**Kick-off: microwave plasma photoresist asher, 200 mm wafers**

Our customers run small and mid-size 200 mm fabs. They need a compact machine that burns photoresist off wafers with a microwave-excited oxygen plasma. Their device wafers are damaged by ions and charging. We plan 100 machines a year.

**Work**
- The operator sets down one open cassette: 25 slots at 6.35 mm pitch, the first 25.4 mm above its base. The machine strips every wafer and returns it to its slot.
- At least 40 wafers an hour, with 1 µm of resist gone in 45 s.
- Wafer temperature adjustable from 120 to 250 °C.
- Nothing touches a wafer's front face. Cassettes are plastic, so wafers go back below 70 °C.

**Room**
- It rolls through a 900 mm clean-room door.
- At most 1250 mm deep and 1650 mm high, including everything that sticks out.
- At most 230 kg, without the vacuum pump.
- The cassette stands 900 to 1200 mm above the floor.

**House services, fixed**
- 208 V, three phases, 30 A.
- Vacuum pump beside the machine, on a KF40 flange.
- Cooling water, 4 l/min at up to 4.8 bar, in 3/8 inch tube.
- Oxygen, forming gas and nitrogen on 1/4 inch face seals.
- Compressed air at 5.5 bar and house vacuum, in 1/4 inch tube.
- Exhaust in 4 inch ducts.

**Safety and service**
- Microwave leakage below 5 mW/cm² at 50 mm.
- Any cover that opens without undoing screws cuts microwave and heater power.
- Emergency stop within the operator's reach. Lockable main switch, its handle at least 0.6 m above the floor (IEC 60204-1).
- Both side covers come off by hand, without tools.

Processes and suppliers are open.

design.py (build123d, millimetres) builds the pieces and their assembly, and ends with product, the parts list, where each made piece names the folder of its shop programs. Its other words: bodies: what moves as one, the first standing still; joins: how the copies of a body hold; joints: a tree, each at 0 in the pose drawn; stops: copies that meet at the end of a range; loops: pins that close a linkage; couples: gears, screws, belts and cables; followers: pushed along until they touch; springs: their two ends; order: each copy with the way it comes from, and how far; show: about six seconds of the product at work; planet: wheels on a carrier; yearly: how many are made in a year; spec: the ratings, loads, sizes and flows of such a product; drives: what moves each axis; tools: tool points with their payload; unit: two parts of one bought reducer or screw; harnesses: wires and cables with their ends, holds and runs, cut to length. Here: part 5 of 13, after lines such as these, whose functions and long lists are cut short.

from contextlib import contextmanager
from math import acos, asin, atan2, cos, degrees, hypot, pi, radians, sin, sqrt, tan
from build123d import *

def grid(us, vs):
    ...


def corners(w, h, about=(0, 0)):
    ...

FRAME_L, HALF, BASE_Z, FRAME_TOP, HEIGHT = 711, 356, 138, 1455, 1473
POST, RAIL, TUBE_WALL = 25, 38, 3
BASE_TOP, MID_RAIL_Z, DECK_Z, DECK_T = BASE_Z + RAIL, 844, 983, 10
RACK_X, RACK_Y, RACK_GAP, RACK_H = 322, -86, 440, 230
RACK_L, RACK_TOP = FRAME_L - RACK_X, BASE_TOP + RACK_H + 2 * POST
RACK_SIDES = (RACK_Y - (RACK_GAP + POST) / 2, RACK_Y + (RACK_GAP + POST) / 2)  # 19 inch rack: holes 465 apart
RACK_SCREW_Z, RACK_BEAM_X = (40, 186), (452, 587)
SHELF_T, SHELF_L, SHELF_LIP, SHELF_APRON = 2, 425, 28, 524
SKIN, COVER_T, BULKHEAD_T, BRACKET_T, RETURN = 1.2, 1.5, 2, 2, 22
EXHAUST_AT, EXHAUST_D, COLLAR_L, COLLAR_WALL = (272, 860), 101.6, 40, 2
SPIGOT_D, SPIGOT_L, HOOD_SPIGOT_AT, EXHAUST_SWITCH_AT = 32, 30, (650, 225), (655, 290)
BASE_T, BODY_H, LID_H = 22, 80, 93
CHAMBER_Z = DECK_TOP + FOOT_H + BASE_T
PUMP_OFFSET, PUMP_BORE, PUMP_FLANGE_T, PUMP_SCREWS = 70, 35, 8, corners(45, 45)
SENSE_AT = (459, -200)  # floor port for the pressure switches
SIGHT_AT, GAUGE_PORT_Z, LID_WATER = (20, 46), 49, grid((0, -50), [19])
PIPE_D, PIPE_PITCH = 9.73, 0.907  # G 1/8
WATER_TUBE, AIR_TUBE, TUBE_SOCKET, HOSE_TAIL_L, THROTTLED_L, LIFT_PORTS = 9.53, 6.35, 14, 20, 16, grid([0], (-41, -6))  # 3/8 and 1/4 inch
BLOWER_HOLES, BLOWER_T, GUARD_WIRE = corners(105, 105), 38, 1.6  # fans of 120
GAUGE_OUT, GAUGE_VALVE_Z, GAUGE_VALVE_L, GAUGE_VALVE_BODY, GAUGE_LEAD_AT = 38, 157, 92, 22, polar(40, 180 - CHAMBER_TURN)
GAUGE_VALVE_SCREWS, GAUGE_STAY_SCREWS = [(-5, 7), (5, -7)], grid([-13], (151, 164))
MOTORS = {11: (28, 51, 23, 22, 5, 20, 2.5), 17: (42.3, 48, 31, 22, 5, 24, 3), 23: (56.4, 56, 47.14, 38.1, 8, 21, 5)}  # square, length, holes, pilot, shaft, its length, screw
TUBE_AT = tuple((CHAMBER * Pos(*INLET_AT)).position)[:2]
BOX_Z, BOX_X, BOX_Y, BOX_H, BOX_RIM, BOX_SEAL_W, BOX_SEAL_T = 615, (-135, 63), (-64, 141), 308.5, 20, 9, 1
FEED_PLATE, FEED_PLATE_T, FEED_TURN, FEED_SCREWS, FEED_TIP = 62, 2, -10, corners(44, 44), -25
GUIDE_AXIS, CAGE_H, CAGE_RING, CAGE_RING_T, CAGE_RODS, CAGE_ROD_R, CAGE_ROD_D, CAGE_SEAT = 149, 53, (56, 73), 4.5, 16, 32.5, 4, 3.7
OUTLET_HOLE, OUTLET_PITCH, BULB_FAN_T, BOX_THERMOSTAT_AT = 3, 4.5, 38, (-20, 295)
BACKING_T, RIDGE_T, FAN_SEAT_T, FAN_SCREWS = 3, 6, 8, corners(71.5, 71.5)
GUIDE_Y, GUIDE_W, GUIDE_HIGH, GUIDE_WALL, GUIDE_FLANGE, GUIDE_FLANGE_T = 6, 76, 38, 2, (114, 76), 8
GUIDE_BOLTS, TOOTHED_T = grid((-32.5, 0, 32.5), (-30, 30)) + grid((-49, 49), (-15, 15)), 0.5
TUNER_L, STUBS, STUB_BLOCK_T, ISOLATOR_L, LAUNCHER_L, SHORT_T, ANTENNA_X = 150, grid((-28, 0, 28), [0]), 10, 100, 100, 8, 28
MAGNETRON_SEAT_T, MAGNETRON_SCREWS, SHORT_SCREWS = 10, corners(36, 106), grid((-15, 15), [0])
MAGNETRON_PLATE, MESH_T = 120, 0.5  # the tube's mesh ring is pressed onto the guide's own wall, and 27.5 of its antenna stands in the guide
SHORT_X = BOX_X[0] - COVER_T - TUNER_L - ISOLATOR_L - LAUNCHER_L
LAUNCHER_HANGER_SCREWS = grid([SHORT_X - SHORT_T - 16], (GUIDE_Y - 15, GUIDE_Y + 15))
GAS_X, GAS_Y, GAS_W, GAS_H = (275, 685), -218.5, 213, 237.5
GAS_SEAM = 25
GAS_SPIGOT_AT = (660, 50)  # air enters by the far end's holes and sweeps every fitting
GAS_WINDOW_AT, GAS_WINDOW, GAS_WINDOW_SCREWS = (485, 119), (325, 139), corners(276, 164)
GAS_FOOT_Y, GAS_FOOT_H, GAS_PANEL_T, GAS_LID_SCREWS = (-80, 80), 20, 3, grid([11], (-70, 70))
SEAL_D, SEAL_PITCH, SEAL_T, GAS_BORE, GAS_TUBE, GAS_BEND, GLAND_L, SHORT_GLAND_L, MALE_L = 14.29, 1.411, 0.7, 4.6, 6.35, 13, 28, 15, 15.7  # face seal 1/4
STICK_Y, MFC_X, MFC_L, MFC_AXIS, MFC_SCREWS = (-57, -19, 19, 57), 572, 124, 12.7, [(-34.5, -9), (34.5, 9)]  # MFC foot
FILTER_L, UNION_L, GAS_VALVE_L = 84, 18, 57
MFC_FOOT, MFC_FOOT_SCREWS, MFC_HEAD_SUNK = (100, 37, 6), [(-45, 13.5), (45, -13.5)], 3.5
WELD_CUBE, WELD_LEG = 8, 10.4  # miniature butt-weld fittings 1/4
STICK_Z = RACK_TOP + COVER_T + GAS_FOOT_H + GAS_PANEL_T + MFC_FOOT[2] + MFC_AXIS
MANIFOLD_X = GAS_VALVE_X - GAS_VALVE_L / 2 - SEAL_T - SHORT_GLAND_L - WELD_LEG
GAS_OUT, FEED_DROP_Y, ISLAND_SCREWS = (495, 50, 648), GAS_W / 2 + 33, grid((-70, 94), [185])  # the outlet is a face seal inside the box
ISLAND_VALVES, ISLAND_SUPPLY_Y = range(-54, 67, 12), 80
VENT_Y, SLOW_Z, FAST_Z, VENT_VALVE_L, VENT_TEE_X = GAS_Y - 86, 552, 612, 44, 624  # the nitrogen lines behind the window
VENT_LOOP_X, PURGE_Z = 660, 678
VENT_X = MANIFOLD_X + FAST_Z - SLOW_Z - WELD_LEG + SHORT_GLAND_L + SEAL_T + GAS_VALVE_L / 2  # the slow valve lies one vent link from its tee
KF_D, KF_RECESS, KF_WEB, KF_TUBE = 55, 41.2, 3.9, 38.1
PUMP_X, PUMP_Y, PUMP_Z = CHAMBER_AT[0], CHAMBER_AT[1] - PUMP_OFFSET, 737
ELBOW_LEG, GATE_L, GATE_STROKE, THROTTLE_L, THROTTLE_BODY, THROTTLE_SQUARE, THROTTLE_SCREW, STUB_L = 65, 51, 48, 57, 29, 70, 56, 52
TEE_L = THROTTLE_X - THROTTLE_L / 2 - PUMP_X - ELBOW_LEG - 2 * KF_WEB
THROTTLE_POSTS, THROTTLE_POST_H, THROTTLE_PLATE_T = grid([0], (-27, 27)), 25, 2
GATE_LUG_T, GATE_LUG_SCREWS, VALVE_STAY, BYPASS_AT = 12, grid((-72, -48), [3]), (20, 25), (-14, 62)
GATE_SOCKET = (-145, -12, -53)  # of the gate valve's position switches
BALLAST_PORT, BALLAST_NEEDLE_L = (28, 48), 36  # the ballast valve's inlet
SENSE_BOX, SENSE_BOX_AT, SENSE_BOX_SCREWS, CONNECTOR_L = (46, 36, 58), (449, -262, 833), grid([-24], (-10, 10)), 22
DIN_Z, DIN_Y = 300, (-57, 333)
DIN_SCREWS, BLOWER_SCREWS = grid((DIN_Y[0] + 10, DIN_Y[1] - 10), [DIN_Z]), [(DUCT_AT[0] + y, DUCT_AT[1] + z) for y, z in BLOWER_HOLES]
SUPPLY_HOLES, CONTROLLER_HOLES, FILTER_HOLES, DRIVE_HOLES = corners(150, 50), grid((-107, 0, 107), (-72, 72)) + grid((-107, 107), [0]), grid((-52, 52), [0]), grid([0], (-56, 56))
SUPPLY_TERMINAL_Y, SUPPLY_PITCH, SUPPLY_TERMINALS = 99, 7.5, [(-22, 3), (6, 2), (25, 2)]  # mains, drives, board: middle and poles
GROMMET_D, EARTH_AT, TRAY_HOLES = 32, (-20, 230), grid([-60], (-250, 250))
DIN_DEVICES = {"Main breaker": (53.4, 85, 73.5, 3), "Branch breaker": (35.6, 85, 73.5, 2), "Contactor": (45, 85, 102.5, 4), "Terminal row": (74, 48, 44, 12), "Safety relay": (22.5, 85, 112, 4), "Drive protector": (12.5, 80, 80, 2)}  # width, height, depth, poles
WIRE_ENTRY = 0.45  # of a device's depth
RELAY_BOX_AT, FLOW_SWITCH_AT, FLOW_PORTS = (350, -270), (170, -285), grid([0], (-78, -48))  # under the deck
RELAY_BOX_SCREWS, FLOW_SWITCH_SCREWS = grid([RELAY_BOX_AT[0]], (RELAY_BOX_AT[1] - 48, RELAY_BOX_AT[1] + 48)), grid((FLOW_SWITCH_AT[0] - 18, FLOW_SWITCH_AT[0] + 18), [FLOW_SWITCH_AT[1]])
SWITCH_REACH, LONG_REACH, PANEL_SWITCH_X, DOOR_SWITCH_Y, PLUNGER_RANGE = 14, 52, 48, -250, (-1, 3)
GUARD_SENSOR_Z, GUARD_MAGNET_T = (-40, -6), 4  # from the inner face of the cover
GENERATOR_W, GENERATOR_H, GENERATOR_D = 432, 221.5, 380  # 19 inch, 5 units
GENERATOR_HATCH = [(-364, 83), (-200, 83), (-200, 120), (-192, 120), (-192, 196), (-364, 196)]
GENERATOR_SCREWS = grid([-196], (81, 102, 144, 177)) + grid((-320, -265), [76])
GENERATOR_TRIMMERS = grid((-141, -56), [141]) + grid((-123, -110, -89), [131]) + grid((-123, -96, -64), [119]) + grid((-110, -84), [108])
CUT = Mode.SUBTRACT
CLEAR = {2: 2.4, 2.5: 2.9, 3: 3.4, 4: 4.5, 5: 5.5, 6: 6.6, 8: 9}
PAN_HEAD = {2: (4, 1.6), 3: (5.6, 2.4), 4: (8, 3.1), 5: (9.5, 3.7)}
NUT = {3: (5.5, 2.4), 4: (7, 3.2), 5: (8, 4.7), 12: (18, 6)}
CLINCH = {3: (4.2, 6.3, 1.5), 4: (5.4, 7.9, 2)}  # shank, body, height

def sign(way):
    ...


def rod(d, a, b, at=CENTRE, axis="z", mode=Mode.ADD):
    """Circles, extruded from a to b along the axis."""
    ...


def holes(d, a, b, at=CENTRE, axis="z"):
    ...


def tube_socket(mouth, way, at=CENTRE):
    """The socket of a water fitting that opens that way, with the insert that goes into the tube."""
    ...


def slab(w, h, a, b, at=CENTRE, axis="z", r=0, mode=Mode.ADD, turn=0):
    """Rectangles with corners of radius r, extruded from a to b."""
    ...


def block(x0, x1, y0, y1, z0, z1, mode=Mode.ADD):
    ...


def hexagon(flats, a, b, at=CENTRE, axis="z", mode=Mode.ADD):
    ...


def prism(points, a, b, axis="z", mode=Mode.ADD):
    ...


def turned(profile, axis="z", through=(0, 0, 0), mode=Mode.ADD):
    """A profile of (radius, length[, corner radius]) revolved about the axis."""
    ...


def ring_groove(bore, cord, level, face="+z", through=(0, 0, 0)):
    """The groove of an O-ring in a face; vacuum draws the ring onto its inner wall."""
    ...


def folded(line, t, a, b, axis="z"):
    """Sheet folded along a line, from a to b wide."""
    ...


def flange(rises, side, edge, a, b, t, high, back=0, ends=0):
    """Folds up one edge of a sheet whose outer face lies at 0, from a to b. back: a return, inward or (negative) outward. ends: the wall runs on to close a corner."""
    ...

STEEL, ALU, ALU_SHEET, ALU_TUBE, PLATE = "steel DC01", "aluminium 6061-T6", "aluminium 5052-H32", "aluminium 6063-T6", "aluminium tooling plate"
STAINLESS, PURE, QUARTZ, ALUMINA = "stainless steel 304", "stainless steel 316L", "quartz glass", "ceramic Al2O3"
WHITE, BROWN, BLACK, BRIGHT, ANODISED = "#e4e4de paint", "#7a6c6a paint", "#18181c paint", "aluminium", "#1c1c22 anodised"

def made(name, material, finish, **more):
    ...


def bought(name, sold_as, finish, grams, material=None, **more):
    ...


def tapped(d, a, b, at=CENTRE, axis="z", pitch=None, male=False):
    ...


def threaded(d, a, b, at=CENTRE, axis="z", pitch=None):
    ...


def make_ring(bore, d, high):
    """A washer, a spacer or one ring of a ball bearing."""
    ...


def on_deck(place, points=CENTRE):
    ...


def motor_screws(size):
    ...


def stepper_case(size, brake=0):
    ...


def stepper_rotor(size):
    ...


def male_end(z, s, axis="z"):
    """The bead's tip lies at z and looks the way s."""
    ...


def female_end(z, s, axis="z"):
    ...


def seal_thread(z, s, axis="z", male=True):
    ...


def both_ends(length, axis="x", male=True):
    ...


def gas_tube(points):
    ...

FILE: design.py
def fan(size, deep, screws_at):
    with BuildPart() as blower:
        slab(size, size, 0, deep, r=size / 20)
        holes(0.95 * size, 0, deep)
        holes(4.3, 0, deep, screws_at)
        rod(0.42 * size, 0, deep - 1)
        slab(size - 1, 3, 0, 2)
        slab(3, size - 1, 0, 2)
        with Locations(*[Rot(0, 0, 360 * k / 7) * Pos(0.31 * size, 0, 0.55 * deep) * Rot(40, 0, 0) for k in range(7)]):
            Box(0.28 * size, 0.7 * deep, 1)
    return blower.part


@bought("Bulb fan", "high-pressure axial fan 80 x 80 x 38, 24 V 11 W, 156 m3/h, 480 Pa, with wire finger guard on the intake", "black plastic", 175, "PBT-GF30")
def make_bulb_fan():
    with BuildPart() as guarded:
        add(fan(80, BULB_FAN_T, FAN_SCREWS))
        with Locations((0, 0, BULB_FAN_T)):
            add(finger_guard(80, FAN_SCREWS))
    return guarded.part


@made("Fan seat", ALU_SHEET, BRIGHT)
def make_fan_seat():
    with BuildPart() as seat:
        slab(84, 84, 0, FAN_SEAT_T, r=6)
        holes(72, 0, FAN_SEAT_T)
        holes(4, 0, FAN_SEAT_T, FAN_SCREWS)
    return seat.part


@bought("Cooling fan", "axial fan 120 x 120 x 38, metal frame, tab terminals, 24 V 12 W, 220 m3/h, 120 Pa", BLACK, 340, "aluminium")
def make_cooling_fan():
    """One for the lamp, one for the magnetron."""
    return fan(120, BLOWER_T, BLOWER_HOLES)


def finger_guard(size, screws_at):  # its round wire is drawn square
    wire = GUARD_WIRE
    with BuildPart() as guard:
        with BuildSketch():
            for angle in (-45, 45):
                Rectangle(2 * hypot(*screws_at[0]), wire, rotation=angle)
        extrude(amount=wire)
        rod(CLEAR[4] + 2 * wire, 0, wire, screws_at)
        holes(CLEAR[4], 0, wire, screws_at)
        for r in range(size // 2 - 3, 4, -8):
            turned([(r + u, z) for u, z in ((0, wire), (wire, wire), (wire, 2 * wire), (0, 2 * wire))])
    return guard.part


@bought("Fan guard", "wire finger guard 120, holes 105 apart", "chrome", 40, "steel")
def make_fan_guard():
    return finger_guard(120, BLOWER_HOLES)


# ======================================================================== Waveguide train


def guide_bore(a, b):
    slab(GUIDE_W - 2 * GUIDE_WALL, GUIDE_HIGH - 2 * GUIDE_WALL, a, b, axis="x", mode=CUT)  # WR284


@made("Guide flange", ALU, BRIGHT)
def make_guide_flange():
    with BuildPart() as plate:
        slab(*GUIDE_FLANGE, 0, GUIDE_FLANGE_T, axis="x", r=6)
        slab(GUIDE_W + 0.1, GUIDE_HIGH + 0.1, 0, GUIDE_FLANGE_T, axis="x", r=2, mode=CUT)
        holes(CLEAR[4], 0, GUIDE_FLANGE_T, GUIDE_BOLTS, "x")
    return plate.part


@made("Tuner guide", ALU_TUBE, BRIGHT)
def make_tuner_guide():
    with BuildPart() as guide:
        slab(GUIDE_W, GUIDE_HIGH, -TUNER_L / 2, TUNER_L / 2, axis="x", r=2)
        guide_bore(-TUNER_L / 2, TUNER_L / 2)
        holes(12.5, 0, GUIDE_HIGH, STUBS)
    return guide.part


@made("Stub block", ALU, BRIGHT, threads=tapped(12, 0, STUB_BLOCK_T, STUBS, pitch=1))
def make_stub_block():
    with BuildPart() as boss:
        slab(80, 22, 0, STUB_BLOCK_T)
        holes(12, 0, STUB_BLOCK_T, STUBS)
    return boss.part


@made("Tuning stub", "brass C360", "brass", threads=threaded(12, -22, 22, pitch=1))
def make_tuning_stub():
    with BuildPart() as stub:
        rod(12, -22, 22)
        chamfer(stub.edges().filter_by(GeomType.CIRCLE), 1)
        slab(12, 1.6, 19, 22, mode=CUT)
    return stub.part


@bought("Isolator", "waveguide isolator WR284, 2.45 GHz 3 kW, with water load on 3/8 compression fittings", "#3b3d48 paint", 2000, "aluminium",
        threads=tapped(4, 0, GUIDE_FLANGE_T, GUIDE_BOLTS, "x") + tapped(4, ISOLATOR_L, ISOLATOR_L - GUIDE_FLANGE_T, GUIDE_BOLTS, "x"))
def make_isolator():
    mid = ISOLATOR_L / 2
    with BuildPart() as isolator:
        for x in (0, ISOLATOR_L - GUIDE_FLANGE_T):
            slab(*GUIDE_FLANGE, x, x + GUIDE_FLANGE_T, axis="x", r=6)
        holes(4, 0, ISOLATOR_L, GUIDE_BOLTS, "x")
        slab(GUIDE_W, GUIDE_HIGH, 0, ISOLATOR_L, axis="x")
        slab(GUIDE_W, GUIDE_HIGH, -105, 0, [(mid, 0)], "y")
        rod(60, -34, 34, [(mid, 0)])
        hexagon(16, -125, -105, grid((mid - 18, mid + 18), [0]), "y")
        holes(6, -125, -60, grid((mid - 18, mid + 18), [0]), "y")
        tube_socket(-125, "-y", grid((mid - 18, mid + 18), [0]))
        holes(8, mid - 22, mid + 22, [(-62, 0)], "x")
        guide_bore(0, ISOLATOR_L)
    return isolator.part


@made("Launcher guide", ALU_TUBE, BRIGHT)
def make_launcher_guide():
    with BuildPart() as guide:
        slab(GUIDE_W, GUIDE_HIGH, 0, LAUNCHER_L, axis="x", r=2)
        guide_bore(0, LAUNCHER_L)
        holes(25, -GUIDE_HIGH, 0, [(ANTENNA_X, 0)])
    return guide.part


@made("Launcher short", ALU, BRIGHT)
def make_launcher_short():
    with BuildPart() as short:
        slab(GUIDE_W, GUIDE_HIGH, -SHORT_T, 0, axis="x", r=2)
        slab(GUIDE_W - 2 * GUIDE_WALL - 0.1, GUIDE_HIGH - 2 * GUIDE_WALL - 0.1, 0, 3 * GUIDE_WALL, axis="x")  # the braze's lap
        holes(4, -SHORT_T, 10.5 - SHORT_T, SHORT_SCREWS, "x")
    return short.part


@made("Magnetron seat", ALU, BRIGHT)
def make_magnetron_seat():
    """One of two lugs on the guide's narrow walls."""
    near, far = GUIDE_W / 2, MAGNETRON_PLATE / 2
    with BuildPart() as seat:
        prism([(-ANTENNA_X, near), (ANTENNA_X, near), (ANTENNA_X, far, 4), (-ANTENNA_X, far, 4)], 0, MAGNETRON_SEAT_T)
        holes(5, 0, MAGNETRON_SEAT_T, MAGNETRON_SCREWS[1::2])
    return seat.part


@bought("Magnetron", "air-cooled magnetron 2.45 GHz 1200 W, 4.5 kV, with mesh gasket and thermal cut-out", "zinc steel", 1400, "steel")
def make_magnetron():
    with BuildPart() as magnetron:
        slab(2 * ANTENNA_X, MAGNETRON_PLATE, -2, 0, r=4)
        turned([(13, 0), (18, 0), (18, MESH_T), (13, MESH_T)])
        slab(80, 92, -72, -2)
        slab(88, 8, -40, 40, grid([0], range(-62, -10, 10)), "x", mode=CUT)  # fins
        rod(44, -72, -2)
        slab(70, 70, -112, -72, r=4)
        rod(16, -54, -46, [(0, -37)], "y")  # the cut-out
        turned([(0, 0), (8, 0), (8, 30, 3), (0, 30)])
        holes(CLEAR[5], -2, 0, MAGNETRON_SCREWS)
    return magnetron.part


@made("Launcher hanger", ALU_SHEET, BRIGHT)
def make_launcher_hanger():
    top = DECK_Z - BOX_Z - GUIDE_AXIS
    with BuildPart() as strap:
        folded([(0, -12), (0, top), (-26, top)], BRACKET_T, -25, 25, "y")
        holes(CLEAR[4], -2, 0, SHORT_SCREWS, "x")
        holes(CLEAR[5], top - 2, top, [(x - SHORT_X + SHORT_T, y - GUIDE_Y) for x, y in LAUNCHER_HANGER_SCREWS])
    return strap.part


def convolutions(root, crest, a, n, pitch):
    return [(r, a + pitch * (k + share), pitch / 5) for k in range(n) for r, share in ((root, 0), (crest, 0), (crest, 0.5), (root, 0.5))]


@bought("Air duct", "flexible duct 102 x 135, with worm clip", "black rubber", 90, "rubber")
def make_air_duct():
    r = EXHAUST_D / 2
    with BuildPart() as duct:
        turned([(r, 5), (r + 0.6, 5), *convolutions(r + 0.6, r + 4.5, 30, 13, 8), (r + 0.6, 140), (r, 140)])
    return duct.part


# ======================================================================== Gas box

GAS_FEET = grid(RACK_BEAM_X, GAS_FOOT_Y)
STICK_H = STICK_Z - RACK_TOP


@made("Gas box", ALU_SHEET, BRIGHT)
def make_gas_box():
    h = GAS_W / 2
    with BuildPart() as box:
        folded([(-h, GAS_H), (-h, 0), (h, 0), (h, GAS_SEAM)], COVER_T, *GAS_X, "x")
        slab(*GAS_WINDOW, -h, COVER_T - h, [GAS_WINDOW_AT], "y", 14, CUT)
        holes(CLINCH[4][0], -h, COVER_T - h, on_deck(Pos(*GAS_WINDOW_AT), GAS_WINDOW_SCREWS), "y")
        holes(CLEAR[4], 0, COVER_T, GAS_FEET)
    return box.part


@made("Gas box back", ALU_SHEET, BRIGHT)
def make_gas_box_back():
    with BuildPart() as back:
        block(*GAS_X, -COVER_T, 0, GAS_SEAM, GAS_H)
        holes(22, -COVER_T, 0, [(GAS_OUT[0], GAS_OUT[2] - RACK_TOP)], "y")
        holes(SPIGOT_D - 2 * COLLAR_WALL, -COVER_T, 0, [GAS_SPIGOT_AT], "y")
    return back.part


@made("Gas box end", ALU_SHEET, BRIGHT)
def make_gas_box_end():
    h = GAS_W / 2 - COVER_T
    with BuildPart() as end:
        prism([(-h, COVER_T, COVER_T), (h, COVER_T, COVER_T), (h, GAS_H), (-h, GAS_H)], 0, COVER_T, "x")
        flange("+x", "+z", GAS_H, -h, h, COVER_T, 18)
        holes(24, 0, COVER_T, grid(STICK_Y, [STICK_H]), "x")
        holes(CLINCH[3][0], 0, COVER_T, ISLAND_SCREWS, "x")
        holes(CLINCH[3][0], GAS_H - COVER_T, GAS_H, GAS_LID_SCREWS)
    return end.part


GAS_LID_HOLES = [(x + way * u, v) for x, way in zip(GAS_X, (1, -1)) for u, v in GAS_LID_SCREWS]


@made("Gas box lid", ALU_SHEET, BRIGHT)
def make_gas_box_lid():
    with BuildPart() as lid:
        block(*GAS_X, -GAS_W / 2, GAS_W / 2, 0, COVER_T)
        holes(CLEAR[3], 0, COVER_T, GAS_LID_HOLES)
    return lid.part


@made("Gas box window", "PC", "clear")
def make_gas_box_window():
    with BuildPart() as pane:
        slab(GAS_WINDOW[0] + 20, GAS_WINDOW[1] + 42, 0, 2, r=6)
        holes(CLEAR[4], 0, 2, GAS_WINDOW_SCREWS)
    return pane.part


MFC_BOLTS = [(MFC_X + u, y + v) for y in STICK_Y for u, v in MFC_FOOT_SCREWS]


@made("Gas panel", ALU_SHEET, BRIGHT)
def make_gas_panel():
    with BuildPart() as panel:
        block(RACK_BEAM_X[0] - 15, MFC_X + 54, GAS_FOOT_Y[0] - 7, GAS_FOOT_Y[1] + 7, 0, GAS_PANEL_T)
        holes(CLEAR[4], 0, GAS_PANEL_T, GAS_FEET)
        holes(CLINCH[4][0], 0, GAS_PANEL_T, MFC_BOLTS)
    return panel.part


@made("Controller foot", ALU, BRIGHT)
def make_controller_foot():
    """Stays on its flow controller, which comes off the panel by two screws from above."""
    with BuildPart() as foot:
        slab(*MFC_FOOT[:2], 0, MFC_FOOT[2], r=3)
        holes(CLEAR[4], 0, MFC_FOOT[2], MFC_SCREWS + MFC_FOOT_SCREWS)
        holes(9, 0, MFC_HEAD_SUNK, MFC_SCREWS)
    return foot.part


def flow_block():
    slab(80, 28.5, -MFC_AXIS, MFC_AXIS)
    for s in (-1, 1):
        hexagon(16, s * 40, s * (MFC_L / 2 - MALE_L), axis="x")
        male_end(s * MFC_L / 2, s, "x")
    holes(GAS_BORE, -MFC_L / 2, MFC_L / 2, axis="x")
    holes(4, -MFC_AXIS, 7 - MFC_AXIS, MFC_SCREWS)


FLOW_THREADS = both_ends(MFC_L) + tapped(4, -MFC_AXIS, 7 - MFC_AXIS, MFC_SCREWS)


@bought("Oxygen controller", "mass flow controller 1/4 face seal, 5 slm, 28.5 wide, 24 V", "#3c3d42 paint", 736, PURE, threads=FLOW_THREADS)
@bought("Forming gas controller", "mass flow controller 1/4 face seal, 1 slm, 28.5 wide, 24 V", "#3c3d42 paint", 736, PURE, threads=FLOW_THREADS)
@bought("Nitrogen controller", "mass flow controller 1/4 face seal, 0.5 slm, 28.5 wide, 24 V", "#3c3d42 paint", 736, PURE, threads=FLOW_THREADS)
def make_flow_controller():
    with BuildPart() as controller:
        flow_block()
        slab(78, 27, MFC_AXIS, 109, r=2)
        slab(17, 8, 109, 115, [(15, 0)], r=2)
    return controller.part


@bought("Purge needle", "metering valve 1/4 face seal, on a flow controller's foot", "stainless", 480, PURE, threads=FLOW_THREADS)
def make_purge_needle():
    with BuildPart() as valve:
        flow_block()
        rod(12, MFC_AXIS, 40)
        rod(20, 40, 58)
    return valve.part


@bought("Gas filter", "inline gas filter 3 nm, female face seals 1/4", "stainless", 130, PURE, threads=both_ends(FILTER_L, male=False))
def make_gas_filter():
    with BuildPart() as housing:
        rod(8.9, 7 - FILTER_L / 2, FILTER_L / 2 - 7, axis="x")
        rod(19, -22, 22, axis="x")
        for s in (-1, 1):
            female_end(s * FILTER_L / 2, s, "x")
        holes(GAS_BORE, -FILTER_L / 2, FILTER_L / 2, axis="x")
    return housing.part


@bought("Gas union", "rotating female union, face seal 1/4", "stainless", 70, PURE, threads=both_ends(UNION_L, male=False))
def make_gas_union():
    with BuildPart() as union:
        rod(8.9, -2, 2, axis="x")
        for s in (-1, 1):
            female_end(s * UNION_L / 2, s, "x")
        holes(GAS_BORE, -2, 2, axis="x")
    return union.part


def diaphragm_valve():
    slab(28.5, 28.5, -11.2, 12)
    rod(20, 12, 24)
    rod(34, 24, 60.8)
    holes(4.2, -11.2, -5, [(-9, -9), (9, 9)])


@bought("Gas valve", "pneumatic shut-off valve for pure gas, diaphragm, normally closed, male face seals 1/4", "stainless", 231, PURE, threads=both_ends(GAS_VALVE_L))
def make_gas_valve():
    with BuildPart() as valve:
        diaphragm_valve()
        for s in (-1, 1):
            male_end(s * GAS_VALVE_L / 2, s, "x")
        holes(GAS_BORE, -GAS_VALVE_L / 2, GAS_VALVE_L / 2, axis="x")
    return valve.part


@bought("Vent valve", "pneumatic shut-off valve for pure gas, diaphragm, normally closed, weld ends 1/4", "stainless", 205, PURE)
def make_vent_valve():
    with BuildPart() as valve:
        diaphragm_valve()
        rod(GAS_TUBE, -VENT_VALVE_L / 2, VENT_VALVE_L / 2, axis="x")
        holes(GAS_BORE, -VENT_VALVE_L / 2, VENT_VALVE_L / 2, axis="x")
    return valve.part


def weld_fitting(top):
    """One leg along x, and a run along z that ends at top."""
    with BuildPart() as fitting:
        slab(WELD_CUBE, WELD_CUBE, -WELD_CUBE / 2, WELD_CUBE / 2)
        rod(GAS_TUBE, -WELD_LEG, top)
        rod(GAS_TUBE, 0, WELD_LEG, axis="x")
        holes(GAS_BORE, -WELD_LEG, top)
        holes(GAS_BORE - 0.2, 0, WELD_LEG, axis="x")
    return fitting.part


@bought("Weld tee", "miniature butt-weld tee 1/4, electropolished", "stainless", 5, PURE)
def make_weld_tee():
    return weld_fitting(WELD_LEG)


@bought("Weld elbow", "miniature butt-weld elbow 1/4, electropolished", "stainless", 4.5, PURE)
def make_weld_elbow():
    return weld_fitting(2.5)


def straight_tube(a, b):
    return make_ring(GAS_BORE, GAS_TUBE, b - a)


@made("Manifold link", PURE, "stainless")
def make_manifold_link():
    return straight_tube(STICK_Y[0] + WELD_LEG, STICK_Y[1] - WELD_LEG)


def manifold_way():
    return [(MANIFOLD_X, GAS_Y + STICK_Y[0] - WELD_LEG, STICK_Z), (MANIFOLD_X, VENT_Y, STICK_Z), (MANIFOLD_X, VENT_Y, SLOW_Z - WELD_LEG)]


@made("Manifold tube", PURE, "stainless")
def make_manifold_tube():
    return gas_tube(manifold_way())


@made("Vent link", PURE, "stainless")
def make_vent_link():
    return straight_tube(SLOW_Z + WELD_LEG, FAST_Z - WELD_LEG)


@made("Fast vent tube", PURE, "stainless")
def make_fast_vent_tube():
    return straight_tube(MANIFOLD_X + WELD_LEG, VENT_X - VENT_VALVE_L / 2)


@made("Fast vent feed", PURE, "stainless")
def make_fast_vent_feed():
    return straight_tube(VENT_X + VENT_VALVE_L / 2, VENT_TEE_X - WELD_LEG)


def slow_feed_way():
    return [(x, VENT_Y, z) for x, z in ((VENT_TEE_X + WELD_LEG, FAST_Z), (VENT_LOOP_X, FAST_Z), (VENT_LOOP_X, SLOW_Z), (VENT_X + GAS_VALVE_L / 2 + SEAL_T + GLAND_L, SLOW_Z))]


@made("Slow vent feed", PURE, "stainless")
def make_slow_vent_feed():
    return gas_tube(slow_feed_way())


def purge_way():
    x, y = MFC_X - MFC_L / 2 - SEAL_T - GLAND_L, GAS_Y + STICK_Y[-1]
    return [(x, y, STICK_Z), (x - 2 * GAS_BEND, y, STICK_Z), (x - 2 * GAS_BEND, y, PURGE_Z), (VENT_TEE_X, y, PURGE_Z), (VENT_TEE_X, VENT_Y, PURGE_Z), (VENT_TEE_X, VENT_Y, FAST_Z + WELD_LEG)]


@made("Purge tube", PURE, "stainless")
def make_purge_tube():
    return gas_tube(purge_way())


def outlet_way():
    x, y, z = GAS_OUT
    return [(MANIFOLD_X, VENT_Y, FAST_Z + WELD_LEG), (MANIFOLD_X, VENT_Y, z), (x, VENT_Y, z), (x, GAS_Y + y - GLAND_L, z)]


@made("Outlet tube", PURE, "stainless")
def make_outlet_tube():
    return gas_tube(outlet_way())


def feed_way():
    x, y, z, top = GAS_OUT[0] - TUBE_AT[0], GAS_Y + GAS_OUT[1] - TUBE_AT[1], GAS_OUT[2] - BOX_Z, FEED_TIP - SEAL_T - GLAND_L
    drop = GAS_Y + FEED_DROP_Y - TUBE_AT[1]
    return [(0, 0, top), (0, 0, top - 30), (x, drop, top - 30), (x, drop, z), (x, y + SEAL_T + GLAND_L, z)]


@made("Feed tube", PURE, "stainless")
def make_feed_tube():
    return gas_tube(feed_way())


@bought("Valve island", "pneumatic valve island, 11 solenoid valves and a supply plate with soft-start dump valve, 24 V 1 W each", "brass", 780, "aluminium")
def make_valve_island():
    with BuildPart() as island:
        block(-8, 0, ISLAND_SCREWS[0][0] - 5, ISLAND_SCREWS[1][0] + 5, -28, 28)
        slab(10, 56, -30, -8, grid(ISLAND_VALVES, [0]), "x")
        rod(7, -38, -30, grid(ISLAND_VALVES, (-18, -6)), "x")
        slab(15, 56, -30, -8, [(ISLAND_SUPPLY_Y, 0)], "x")
        rod(12, -38, -30, [(ISLAND_SUPPLY_Y, -18)], "x")
        holes(CLEAR[3], -8, 0, [(y, 0) for y, _ in ISLAND_SCREWS], "x")
    return island.part


# ======================================================================== Pump line and gauge


def kf_end(z, s, axis="z", through=(0, 0, 0)):
    """A KF40 flange whose face lies at z and looks the way s."""
    back = 3 + (KF_D - KF_TUBE) / 2 * tan(radians(15))
    turned([(r, z - s * deep) for r, deep in ((PUMP_BORE / 2, 2.5), (KF_RECESS / 2, 2.5), (KF_RECESS / 2, 0), (KF_D / 2, 0), (KF_D / 2, 3), (KF_TUBE / 2, back), (KF_TUBE / 2, 8), (PUMP_BORE / 2, 8))], axis, through)


def kf_nipple(a, b, axis="z"):
    rod(KF_TUBE, a + 8, b - 8, axis=axis)
    kf_end(a, -1, axis)
    kf_end(b, 1, axis)
    holes(PUMP_BORE, a, b, axis=axis)


CENTRING = "KF40 seal: stainless carrier with FKM O-ring 42 x 5"


@bought("Centring ring", CENTRING, "stainless", 6, STAINLESS)
def make_centring_ring():
    with BuildPart() as ring:
        rod(41, -4, 4)
        rod(42, -KF_WEB / 2, KF_WEB / 2)
        holes(40, -4, 4)
    return ring.part


@bought("Centring seal", CENTRING, "black rubber", 5.4, "rubber FKM")
def make_centring_seal():
    with BuildPart() as seal:
        Torus(23.5, 2.5)
    return seal.part


KF_CLAMP, KF_BOLT_X = "two-jaw vacuum clamp for KF40, swing bolt M6", 43


@bought("Clamp jaw", KF_CLAMP, BRIGHT, 33, "aluminium")
def make_clamp_jaw():
    with BuildPart() as jaw:
        rod(70, -8, 8)
        block(27, 49, 0, 9, -8, 8)
        block(-50, 50, -36, 1, -8, 8, CUT)
        block(-41, -30, 1, 6, 0, 8)
        rod(12, 0, 8, [(-41.5, 0)])
        turned([(0, -8), (23.5, -8), (23.5, -6.04), (28.5, -4.7), (28.5, 4.7), (23.5, 6.04), (23.5, 8), (0, 8)], mode=CUT)  # KF clamp
        slab(18.4, 6.4, 0, 9, [(KF_BOLT_X + 6, 0)], "y", 3, CUT)
    return jaw.part


@bought("Clamp bolt", KF_CLAMP, "zinc steel", 18, "zinc steel")
def make_clamp_bolt():
    with BuildPart() as bolt:
        turned([(0, -25), (3, -25), (3, -17), (5.5, -17), (5.5, -9), (3, -9), (3, 9), (5, 9), (5, 13), (0, 13)], "y", (KF_BOLT_X, 0, 0))
        slab(10, 26, KF_BOLT_X - 1.5, KF_BOLT_X + 1.5, [(-18, 0)], "x", 4)
    return bolt.part


@made("Pump flange", STAINLESS, "stainless")
def make_pump_flange():
    with BuildPart() as plate:
        slab(57, 57, -PUMP_FLANGE_T, 0, r=6)
        holes(PUMP_BORE, -PUMP_FLANGE_T, 0)
        holes(CLEAR[5], -PUMP_FLANGE_T, 0, PUMP_SCREWS)
        ring_groove(40, 2.5, 0)
    return plate.part


GATE_Z = PUMP_Z + ELBOW_LEG + KF_WEB + GATE_L / 2
PUMP_BELLOWS_L = CHAMBER_Z - BASE_T - PUMP_FLANGE_T - GATE_Z - GATE_L / 2 - KF_WEB


@bought("Pump bellows", "formed vacuum bellows KF40 to weld end, 145 long", "stainless", 190, PURE)
def make_pump_bellows():
    r = KF_TUBE / 2
    with BuildPart() as hose:
        turned([(PUMP_BORE / 2, 8), (r, 8), *convolutions(r, 27, 26, 18, 5), (r, PUMP_BELLOWS_L), (PUMP_BORE / 2, PUMP_BELLOWS_L)])
        kf_end(0, -1)
    return hose.part


GATE_VALVE = "vacuum gate valve KF40 with air cylinder, spring closed, air-operated soft-pump bypass 4 mm, mounting lug, two position switches on a D-sub 9"


@bought("Gate valve", GATE_VALVE, BRIGHT, 1050, "aluminium")
def make_gate_valve():
    with BuildPart() as valve:
        slab(120, 64, -12, 12, [(-28, 0)], r=12)
        slab(46, 46, -170, -84, axis="x", r=4)
        block(-GATE_LUG_T / 2, GATE_LUG_T / 2, GATE_LUG_SCREWS[0][0] - 8, -30, -12, 12)
        holes(CLEAR[6], -GATE_LUG_T / 2, GATE_LUG_T / 2, GATE_LUG_SCREWS, "x")
        rod(22, 30, BYPASS_AT[1] + 10, [(BYPASS_AT[0], 0)], "y")  # the bypass roughs the chamber to 30 mbar before the gate moves
        slab(40, 22, GATE_SOCKET[2] + 6, -20, [GATE_SOCKET[:2]], r=2)
        slab(8, 16.5, GATE_SOCKET[2], -20, [GATE_SOCKET[:2]], r=2.5)
        kf_nipple(-GATE_L / 2, GATE_L / 2)
        block(-24 - GATE_STROKE, 24, -24.05, 24.05, -4.03, 4.03, CUT)
        holes(7.05, -158, -24, axis="x")
        holes(32, -102 - GATE_STROKE, -94, axis="x")
    return valve.part


VALVE_STAY_Y = (POST - HALF - PUMP_Y, GATE_LUG_SCREWS[1][0] + 10)
VALVE_STAY_AT = (-(GATE_LUG_T + VALVE_STAY[0]) / 2, MID_RAIL_Z - (RAIL - VALVE_STAY[1]) / 2 - GATE_Z)


@made("Valve stay", ALU, BRIGHT)
def make_valve_stay():
    """Behind the middle rail. It takes the pump line's weight, and the 170 N with which the bellows pulls under vacuum."""
    with BuildPart() as stay:
        slab(*VALVE_STAY, *VALVE_STAY_Y, [VALVE_STAY_AT], "y")
        holes(6, -GATE_LUG_T / 2 - VALVE_STAY[0], -GATE_LUG_T / 2, GATE_LUG_SCREWS, "x")
    return stay.part


@bought("Valve gate", GATE_VALVE, "stainless", 160, STAINLESS)
def make_valve_gate():
    with BuildPart() as gate:
        slab(48, 48, -4, 4, r=6)
        rod(7, -94, -24, axis="x")
        rod(31.94, -102, -94, axis="x")
    return gate.part


@bought("Pump elbow", "vacuum elbow KF40, 90 degrees, legs 65", "stainless", 240, STAINLESS)
def make_pump_elbow():
    with BuildPart() as elbow:
        with BuildLine() as path:
            FilletPolyline((0, 0, ELBOW_LEG - 8), (0, 0, 0), (ELBOW_LEG - 8, 0, 0), radius=48)
        with BuildSketch(Plane.XY.offset(ELBOW_LEG - 8)):
            Circle(KF_TUBE / 2)
            Circle(PUMP_BORE / 2, mode=CUT)
        sweep(path=path.line)
        kf_end(ELBOW_LEG, 1)
        kf_end(ELBOW_LEG, 1, "x")
    return elbow.part


@bought("Ballast tee", "short KF40 tee with air-operated nitrogen ballast valve, inlet G 1/8", "stainless", 420, STAINLESS, threads=tapped(PIPE_D, BALLAST_PORT[0], BALLAST_PORT[0] - 10, [(0, BALLAST_PORT[1])], "y", PIPE_PITCH))
def make_ballast_tee():
    with BuildPart() as tee:
        turned([(0, 0), (8, 0), (8, 38), (19, 38), (19, 66, 2), (4, 66), (4, 74), (0, 74)])
        hexagon(16, 0, BALLAST_PORT[0], [(0, BALLAST_PORT[1])], "y")
        holes(PIPE_D, BALLAST_PORT[0] - 10, BALLAST_PORT[0], [(0, BALLAST_PORT[1])], "y")
        kf_nipple(-TEE_L / 2, TEE_L / 2, "x")
    return tee.part

@bought("Ballast needle", "fine metering valve G 1/8 to 1/4 tube, Cv 0.004, with lock nut", "stainless", 55, PURE, threads=threaded(PIPE_D, 0, -8, pitch=PIPE_PITCH))
def make_ballast_needle():
    """Wide open it passes 1.9 l/min of nitrogen from 20 psig."""
    stem = [(0, 12)]
    with BuildPart() as valve:
        rod(PIPE_D, -8, BALLAST_NEEDLE_L)
        slab(14, 14, 0, 20, r=1)
        hexagon(14, BALLAST_NEEDLE_L - 12, BALLAST_NEEDLE_L)
        rod(5, 0, 24, stem, "x")
        hexagon(9, 7, 10, stem, "x")
        rod(10, 15, 24, stem, "x")
        holes(0.8, -8, BALLAST_NEEDLE_L)
        holes(AIR_TUBE, BALLAST_NEEDLE_L - TUBE_SOCKET, BALLAST_NEEDLE_L)
    return valve.part


THROTTLE_SWING, THROTTLE_STOP_AT = 90, (-(PAN_HEAD[3][0] + NUT[4][0]) / 2, 11)  # the motor finds its zero against a post, with the vane wide open


@made("Throttle body", ALU, "#7a1f2a anodised")
def make_throttle_body():
    top = THROTTLE_SQUARE / 2
    with BuildPart() as body:
        slab(THROTTLE_SQUARE, THROTTLE_SQUARE, -THROTTLE_BODY / 2, THROTTLE_BODY / 2, axis="x", r=4)
        kf_nipple(-THROTTLE_L / 2, THROTTLE_L / 2, "x")
        holes(8, -27, top)
        holes(4, top - 10, top, [*THROTTLE_POSTS, THROTTLE_STOP_AT])
        holes(4, THROTTLE_BODY / 2 - 9, THROTTLE_BODY / 2, corners(THROTTLE_SCREW, THROTTLE_SCREW), "x")
    return body.part


@made("Throttle shaft", STAINLESS, "stainless")
def make_throttle_shaft(milled=True):
    top = THROTTLE_SQUARE / 2
    with BuildPart() as shaft:
        turned([(0, -25), (3.98, -25), (3.98, 26), (2.75, 26), (2.75, 28), (3.98, 28), (3.98, top), (7, top), (7, top + 19), (2.5, top + 19), (2.5, top + 6), (0, top + 6)])
        if milled:
            block(-1, 4, -4, 4, -17, 17, CUT)
            holes(3, -4, 0, grid([0], (-7, 7)), "x")
            holes(3, 0, 7, [(0, top + 14)], "x")
    return shaft.part


@made("Throttle vane", STAINLESS, "stainless")
def make_throttle_vane():
    with BuildPart() as vane:
        rod(PUMP_BORE - 1.2, -1, 1, axis="x")
        holes(CLEAR[3], -1, 1, grid([0], (-7, 7)), "x")
    return vane.part


@made("Throttle plate", ALU_SHEET, BRIGHT)
def make_throttle_plate():
    with BuildPart() as plate:
        slab(THROTTLE_BODY, 66, 0, THROTTLE_PLATE_T, r=3)
        holes(MOTORS[11][3] + 0.2, 0, THROTTLE_PLATE_T)
        holes(CLEAR[2.5], 0, THROTTLE_PLATE_T, motor_screws(11))
        holes(CLEAR[4], 0, THROTTLE_PLATE_T, THROTTLE_POSTS)
    return plate.part


THROTTLE_MOTOR = "stepper motor size 11, 51 long, 0.12 N m, 0.7 A"


@bought("Throttle motor", THROTTLE_MOTOR, "black paint", 95, "steel", threads=tapped(2.5, 0, -4.5, motor_screws(11)))
def make_throttle_motor():
    return stepper_case(11)


@bought("Throttle motor rotor", THROTTLE_MOTOR, "bright steel", 20, "steel")
def make_throttle_motor_rotor():
    return stepper_rotor(11)


@bought("Pump stub", "vacuum nipple KF40, 52 long", "stainless", 150, STAINLESS)
def make_pump_stub():
    with BuildPart() as stub:
        kf_nipple(0, STUB_L)
    return stub.part


GAUGE_BEAD = GAUGE_OUT - CONNECTOR_L - SEAL_T


@bought("Gauge elbow", "weld elbow 1/4 tube to face seal gland with swivelling female nut", "stainless", 45, PURE, threads=seal_thread(GAUGE_BEAD, 1, "x", male=False))
def make_gauge_elbow():
    with BuildPart() as elbow:
        rod(8.9, 0, GAUGE_BEAD - 7, axis="x")
        female_end(GAUGE_BEAD, 1, "x")
        slab(11, 11, -6, 10, r=1)
        holes(GAS_BORE, -3, GAUGE_BEAD, axis="x")
        holes(GAS_BORE - 0.2, 0, 10)
    return elbow.part


@made("Gauge tube", PURE, "stainless")
def make_gauge_tube():
    return make_ring(GAS_BORE, GAS_TUBE, GAUGE_VALVE_Z - GAUGE_PORT_Z - SEAL_T - GLAND_L - 10)


@bought("Gauge valve", "bellows valve 1/4 face seal, air to open", BRIGHT, 330, PURE, threads=both_ends(GAUGE_VALVE_L, "z") + tapped(4, -GAUGE_VALVE_BODY / 2, -3, GAUGE_VALVE_SCREWS, "y"))
def make_gauge_valve():
    with BuildPart() as valve:
        slab(GAUGE_VALVE_BODY, GAUGE_VALVE_BODY, -13, 13, r=1)
        rod(9, 15 - GAUGE_VALVE_L / 2, GAUGE_VALVE_L / 2 - 15)
        hexagon(22, 11, 21, axis="y")
        turned([(0, 21), (17, 21), (19, 23), (19, 64, 4), (5, 64), (5, 62), (0, 62)], "y")
        rod(7, 17, 27, [(0, 36)])
        for s in (-1, 1):
            hexagon(16, s * 16, s * (GAUGE_VALVE_L / 2 - MALE_L))
            male_end(s * GAUGE_VALVE_L / 2, s)
            holes(2, 5, 10, [(0, s * 23)], "y")  # leak-test port
        holes(GAS_BORE, -GAUGE_VALVE_L / 2, GAUGE_VALVE_L / 2)
        holes(4, -GAUGE_VALVE_BODY / 2, -3, GAUGE_VALVE_SCREWS, "y")
    return valve.part


@made("Gauge stay", STAINLESS, "stainless")
def make_gauge_stay():
    """Takes the weight of gauge and valve off their thin tube."""
    z, h, (foot, top) = GAUGE_VALVE_Z + GAUGE_VALVE_L / 2, GAUGE_VALVE_BODY / 2, (144, 171)
    with BuildPart() as stay:
        prism([(GAUGE_OUT, foot), (GAUGE_OUT, top), (GAUGE_OUT - 10, top, 3), (h, z + 13, 3), (-h, z + 13, 3), (-h, z - 13, 3), (h + 3, foot, 3)], -BRACKET_T, 0, "y")
        flange("-y", "+x", GAUGE_OUT, foot, top, BRACKET_T, 20)
        holes(CLEAR[4], -BRACKET_T, 0, on_deck(Pos(0, z), GAUGE_VALVE_SCREWS), "y")
        holes(CLEAR[4], GAUGE_OUT - BRACKET_T, GAUGE_OUT, GAUGE_STAY_SCREWS, "x")
    return stay.part


@bought("Pressure gauge", "capacitance gauge 10 Torr, female face seal 1/4, 24 V", "stainless", 480, PURE, threads=seal_thread(0, -1, male=False))
def make_pressure_gauge():
    with BuildPart() as gauge:
        turned([(0, 7), (6.35, 7), (6.35, 86), (35, 86, 2), (35, 104), (33, 104), (33, 156, 2), (0, 156)])
        rod(16, 120, 150, [GAUGE_LEAD_AT])
        female_end(0, -1)
        holes(GAS_BORE, 0, 95)
    return gauge.part


@bought("Port connector", "connector G 1/8 with O-ring to male face seal 1/4", "stainless", 30, PURE, threads=threaded(PIPE_D, 0, -8, pitch=PIPE_PITCH) + seal_thread(CONNECTOR_L, 1))
def make_port_connector():
    with BuildPart() as connector:
        rod(PIPE_D, -8, 0)
        hexagon(16, 0, CONNECTOR_L - MALE_L)
        male_end(CONNECTOR_L, 1)
        holes(GAS_BORE, -8, CONNECTOR_L)
    return connector.part


def sense_way():
    (x, y), reach = SENSE_AT, CONNECTOR_L + SEAL_T + GLAND_L
    top = CHAMBER_Z - BASE_T - reach
    return [(x, y, top), (x, y, top - 2 * GAS_BEND), (x, SENSE_BOX_AT[1], top - 2 * GAS_BEND), (x, SENSE_BOX_AT[1], SENSE_BOX_AT[2] + reach)]


@made("Sense tube", PURE, "stainless")
def make_sense_tube():
    return gas_tube(sense_way())


SENSE_BOX_PORT = (SENSE_AT[0] - SENSE_BOX_AT[0], 0)


@bought("Pressure switch", "twin pressure switch, atmosphere and 100 Torr, male face seal 1/4, 24 V", BLACK, 160, "aluminium", threads=seal_thread(CONNECTOR_L, 1) + tapped(4, 0, -8, SENSE_BOX_SCREWS))
def make_pressure_switch():
    (w, d, h), middle = SENSE_BOX, -SENSE_BOX_PORT[0]
    with BuildPart() as switch:
        slab(w, d, -h, 0, [(middle, 0)], r=2)
        rod(12, -d / 2 - 1, -d / 2, [(middle, 30 - h)], "y")  # cap of the adjusting screw
        hexagon(16, 0, CONNECTOR_L - MALE_L)
        male_end(CONNECTOR_L, 1)
        holes(GAS_BORE, -10, CONNECTOR_L)
        holes(4, -8, 0, SENSE_BOX_SCREWS)
    return switch.part


@made("Pressure switch bracket", ALU_SHEET, BRIGHT)
def make_pressure_switch_bracket():
    rail = POST - HALF - SENSE_BOX_AT[1]
    with BuildPart() as bracket:
        folded([(rail, 24), (rail, 0), (SENSE_BOX[1] / 2, 0)], BRACKET_T, -35, -13, "x")
        holes(CLEAR[4], 0, BRACKET_T, SENSE_BOX_SCREWS)
    return bracket.part


# ======================================================================== Generator, electrics and services


@bought("Generator", "microwave generator supply 1200 W, 208 V, 19 inch, 5 units", "#bdb79c paint", 35600, "steel")
def make_generator():
    with BuildPart() as case:
        block(-GENERATOR_D, 0, -GENERATOR_W / 2, GENERATOR_W / 2, 0, GENERATOR_H)
        block(0, 3, -241.3, 241.3, 0, GENERATOR_H)
        holes(7, 0, 3, grid([y - RACK_Y for y in RACK_SIDES], [z - SHELF_T for z in RACK_SCREW_Z]), "x")
        slab(5, 120, 1, 3, grid(range(-150, 151, 12), [GENERATOR_H / 2]), "x", mode=CUT)
        prism(GENERATOR_HATCH, -GENERATOR_W / 2 - 0.8, -GENERATOR_W / 2, "y")
        rod(6.5, -GENERATOR_W / 2 - 2.5, -GENERATOR_W / 2, GENERATOR_SCREWS, "y")
        hexagon(2.5, -GENERATOR_W / 2 - 2.5, -GENERATOR_W / 2 - 1, GENERATOR_SCREWS, "y", CUT)
        holes(4.5, -GENERATOR_W / 2, 5 - GENERATOR_W / 2, GENERATOR_TRIMMERS, "y")
        for y in (-208, 208):
            with BuildLine() as bow:
                FilletPolyline((2, y, 28), (34, y, 28), (34, y, 172), (2, y, 172), radius=16)
            with BuildSketch(Plane((2, y, 28), z_dir=(1, 0, 0))):
                Circle(4.5)
            sweep(path=bow.line)
    return case.part


@bought("DIN rail", "top-hat rail 35 x 7.5, 390 long", "zinc steel", 128, "zinc steel")
def make_din_rail():
    with BuildPart() as rail:
        side = [(0, 13.5), (-6.5, 13.5), (-6.5, 17.5), (-7.5, 17.5), (-7.5, 12.5), (-1, 12.5)]
        prism(side + [(x, -z) for x, z in side[::-1]], *DIN_Y, "y")
        holes(CLEAR[4], -1, 0, [(y, 0) for y, _ in DIN_SCREWS], "x")
    return rail.part


def din_device(wide, high, deep, poles):
    with BuildPart() as device:
        side = [(-7.5, 17.5), (-6.5, 17.5), (-6.5, 16.8), (-3, 18), (-3, high / 2), (-0.68 * deep, high / 2), (-0.68 * deep, high / 4), (-3 - deep, high / 4)]
        prism(side + [(x, -z) for x, z in side[::-1]], -wide / 2, wide / 2, "y")
        d, row = min(6, 0.6 * wide / poles), [wide * ((k + 0.5) / poles - 0.5) for k in range(poles)]
        holes(d, -0.68 * deep, 6 - 0.68 * deep, grid(row, (-0.38 * high, 0.38 * high)), "x")
        for z in (-high / 2, high / 2 - 2):
            rod(d, z, z + 2, grid([-WIRE_ENTRY * deep], row), mode=CUT)
    return device.part


@bought("Main breaker", "circuit breaker 3-pole C32 400 V", "light grey plastic", 360, "PA6")
def make_main_breaker():
    return din_device(*DIN_DEVICES["Main breaker"])


@bought("Branch breaker", "circuit breaker 2-pole C16 400 V", "light grey plastic", 240, "PA6")
def make_branch_breaker():
    return din_device(*DIN_DEVICES["Branch breaker"])


@bought("Contactor", "contactor 4-pole 25 A, 40 A resistive, 32 A at 24 V DC, mirror contact, coil 24 V DC", "dark grey plastic", 530, "PA6")
def make_contactor():
    return din_device(*DIN_DEVICES["Contactor"])


@bought("Safety relay", "two-channel safety relay 24 V DC, monitored start and feedback loop, force-guided contacts 6 A", "#e0b91e plastic", 190, "PA6")
def make_safety_relay():
    return din_device(*DIN_DEVICES["Safety relay"])


@bought("Drive protector", "electronic circuit breaker 24 V DC 8 A, current limiting, starts into 20 mF", "light grey plastic", 65, "PA6")
def make_drive_protector():
    return din_device(*DIN_DEVICES["Drive protector"])


@bought("Terminal row", "12 rail terminals 6 mm2: four bridged pairs for 24 V and 0 V, four for earth", "grey plastic", 170, "PA6")
def make_terminal_row():
    return din_device(*DIN_DEVICES["Terminal row"])


@bought("Power supply", "switch-mode power supply in a case, finger-safe screw terminals, 208 V to 24 V 300 W", "zinc steel", 850, "aluminium", threads=tapped(3, 0, -5, SUPPLY_HOLES, "x"))
def make_power_supply():
    with BuildPart() as supply:
        slab(215, 115, -30, 0, axis="x")
        holes(4, -30, -28, [(SUPPLY_TERMINAL_Y, z + SUPPLY_PITCH * (k - (n - 1) / 2)) for z, n in SUPPLY_TERMINALS for k in range(n)], "x")
        holes(3, -5, 0, SUPPLY_HOLES, "x")
    return supply.part


@bought("Stepper drive", "microstep drive 24 V 3 A", "black paint", 200, "aluminium")
def make_stepper_drive():
    with BuildPart() as drive:
        slab(34, 124, -3, 0, axis="x")
        slab(34, 100, -76, -3, axis="x")
        holes(CLEAR[4], -3, 0, DRIVE_HOLES, "x")
    return drive.part


@made("Controller board", "FR4", "green")
def make_controller_board():
    with BuildPart() as board:
        slab(230, 160, 0, 1.6, r=3)
        holes(3.2, 0, 1.6, CONTROLLER_HOLES)
    return board.part


@bought("Line filter", "mains filter 250 V 16 A", "zinc steel", 380, "zinc steel")
def make_line_filter():
    with BuildPart() as can:
        slab(116, 30, 0, 1, axis="x", r=6)
        slab(90, 62, 0, 45, axis="x", r=5)
        holes(CLEAR[4], 0, 1, FILTER_HOLES, "x")
    return can.part


@bought("Grommet", "rubber grommet 32 x 25 x 2", "black rubber", 4, "rubber", flexible=True)
def make_grommet():
    r = GROMMET_D / 2
    with BuildPart() as grommet:
        turned([(r - 3.5, 3, 2), (r + 3, 3, 2), (r + 3, 0), (r, 0), (r, -BULKHEAD_T), (r + 1.5, -BULKHEAD_T), (r - 0.5, -5), (r - 3.5, -5, 2)])
    return grommet.part


@bought("Heater controller", "two-channel phase-angle power controller 240 V 10 A, with fuses, and a cut-out relay that a type K limit input and a permit contact hold in", "#c6c7c8 paint", 700, "aluminium")
def make_heater_controller():
    with BuildPart() as case:
        slab(106, 80, -81, 0, r=2)
        slab(60, 110, -2, 0, r=3)
        holes(CLEAR[4], -2, 0, grid([0], (-48, 48)))
        rod(6, -41.5, -40, grid((-44, 44), [-72]), "y")
    return case.part


@bought("Flow switch", "water flow switch 2 to 10 l/min, push-in ports for 3/8 tube, two contacts, 24 V", "#d5d5d8 plastic", 120, "PP")
def make_flow_switch():
    with BuildPart() as switch:
        slab(22, 30, -91, 0, r=2)
        slab(48, 30, -2, 0, r=3)
        holes(CLEAR[4], -2, 0, [(x - FLOW_SWITCH_AT[0], 0) for x, _ in FLOW_SWITCH_SCREWS])
        slab(15, 15, -15, -14, [(0, -80)], "y", mode=CUT)
        rod(17, 15, 35, FLOW_PORTS, "y")
        holes(6, -3, 35, FLOW_PORTS, "y")
        tube_socket(35, "+y", FLOW_PORTS)
        holes(8, FLOW_PORTS[0][1] - 4, FLOW_PORTS[1][1] + 4)
    return switch.part


@bought("Tie mount", "self-adhesive cable tie mount 19 x 19", "#ece8da plastic", 1, "PA6")
def make_tie_mount():
    with BuildPart() as mount:
        slab(19, 19, 0, 1.5, r=1)
        slab(9, 9, 1.5, 4.5)
        with BuildSketch():
            for turn in (-45, 45):
                Rectangle(23, 1.2, rotation=turn)  # ribs
        extrude(amount=2.5)
        slab(5, 1.6, -5, 5, [(0, 2.3)], "y", mode=CUT)
    return mount.part


INTERLOCK = "panel-mount interlock microswitch, two poles, sprung plunger in a bush M12 x 1, 250 V 5 A"


@bought("Interlock switch", INTERLOCK, "black plastic", 11, "PA6", threads=threaded(12, -14, -5, pitch=1))
def make_interlock_switch():
    with BuildPart() as switch:
        slab(28, 16, -6.5, 6.5, [(0, -22)], "y", 1)
        rod(12, -14, -5)
        slab(0.5, 4.8, -38, -30, grid(range(-12, 13, 8), [0]))
        holes(5.1, -12, -5)
        holes(6.6, PLUNGER_RANGE[0] - 14, PLUNGER_RANGE[1] - 12)
    return switch.part


@bought("Interlock plunger", INTERLOCK, "white plastic", 0.4, "acetal (POM)")
def make_interlock_plunger():
    """Pressed in: the cover that it watches lies on z = 0."""
    with BuildPart() as plunger:
        turned([(0, -14), (3.25, -14), (3.25, -12), (2.5, -12), (2.5, 0, 1), (0, 0)])
    return plunger.part


@bought("Interlock sensor", "coded magnetic safety switch M12 x 1, two contacts, 24 V, with lead", "#c0281e plastic", 20, "PBT-GF30", threads=threaded(12, -14, GUARD_SENSOR_Z[1], pitch=1))
def make_interlock_sensor():
    """Watches a cover that is opened in daily work. It has no plunger that could stick."""
    with BuildPart() as sensor:
        rod(12, *GUARD_SENSOR_Z)
        hexagon(17, -18, -14)
    return sensor.part


@bought("Interlock magnet", "coded magnet 13 x 4 for a safety switch", "#c0281e plastic", 3, "PBT-GF30")
def make_interlock_magnet():
    with BuildPart() as magnet:
        rod(13, -GUARD_MAGNET_T, 0)
    return magnet.part


@made("Switch bracket", ALU_SHEET, BRIGHT)
def make_switch_bracket(reach=SWITCH_REACH):
    with BuildPart() as bracket:
        folded([(reach, -45), (reach, COVER_T - 14), (-10, COVER_T - 14)], COVER_T, -15, 15, "x")
        holes(12.2, -14, COVER_T - 14)
    return bracket.part


@made("Long switch bracket", ALU_SHEET, BRIGHT)
def make_long_switch_bracket():
    return make_switch_bracket(LONG_REACH)


def union(thread, flats, tube_d):
    with BuildPart() as fitting:
        rod(thread, -22, 22)
        hexagon(flats, 0, 6)
        holes(tube_d - 2, -22, 22)
        for mouth in (-22, 22 - TUBE_SOCKET):
            holes(tube_d, mouth, mouth + TUBE_SOCKET)
    return fitting.part


@bought("Water union", "bulkhead union for 3/8 tube", "stainless", 55, STAINLESS, threads=threaded(14.29, 0, -22, pitch=1.27))
def make_water_union():
    with BuildPart() as fitting:
        add(union(14.29, 19, WATER_TUBE))
        for way in ("-z", "+z"):
            tube_socket(22 * sign(way), way)
    return fitting.part
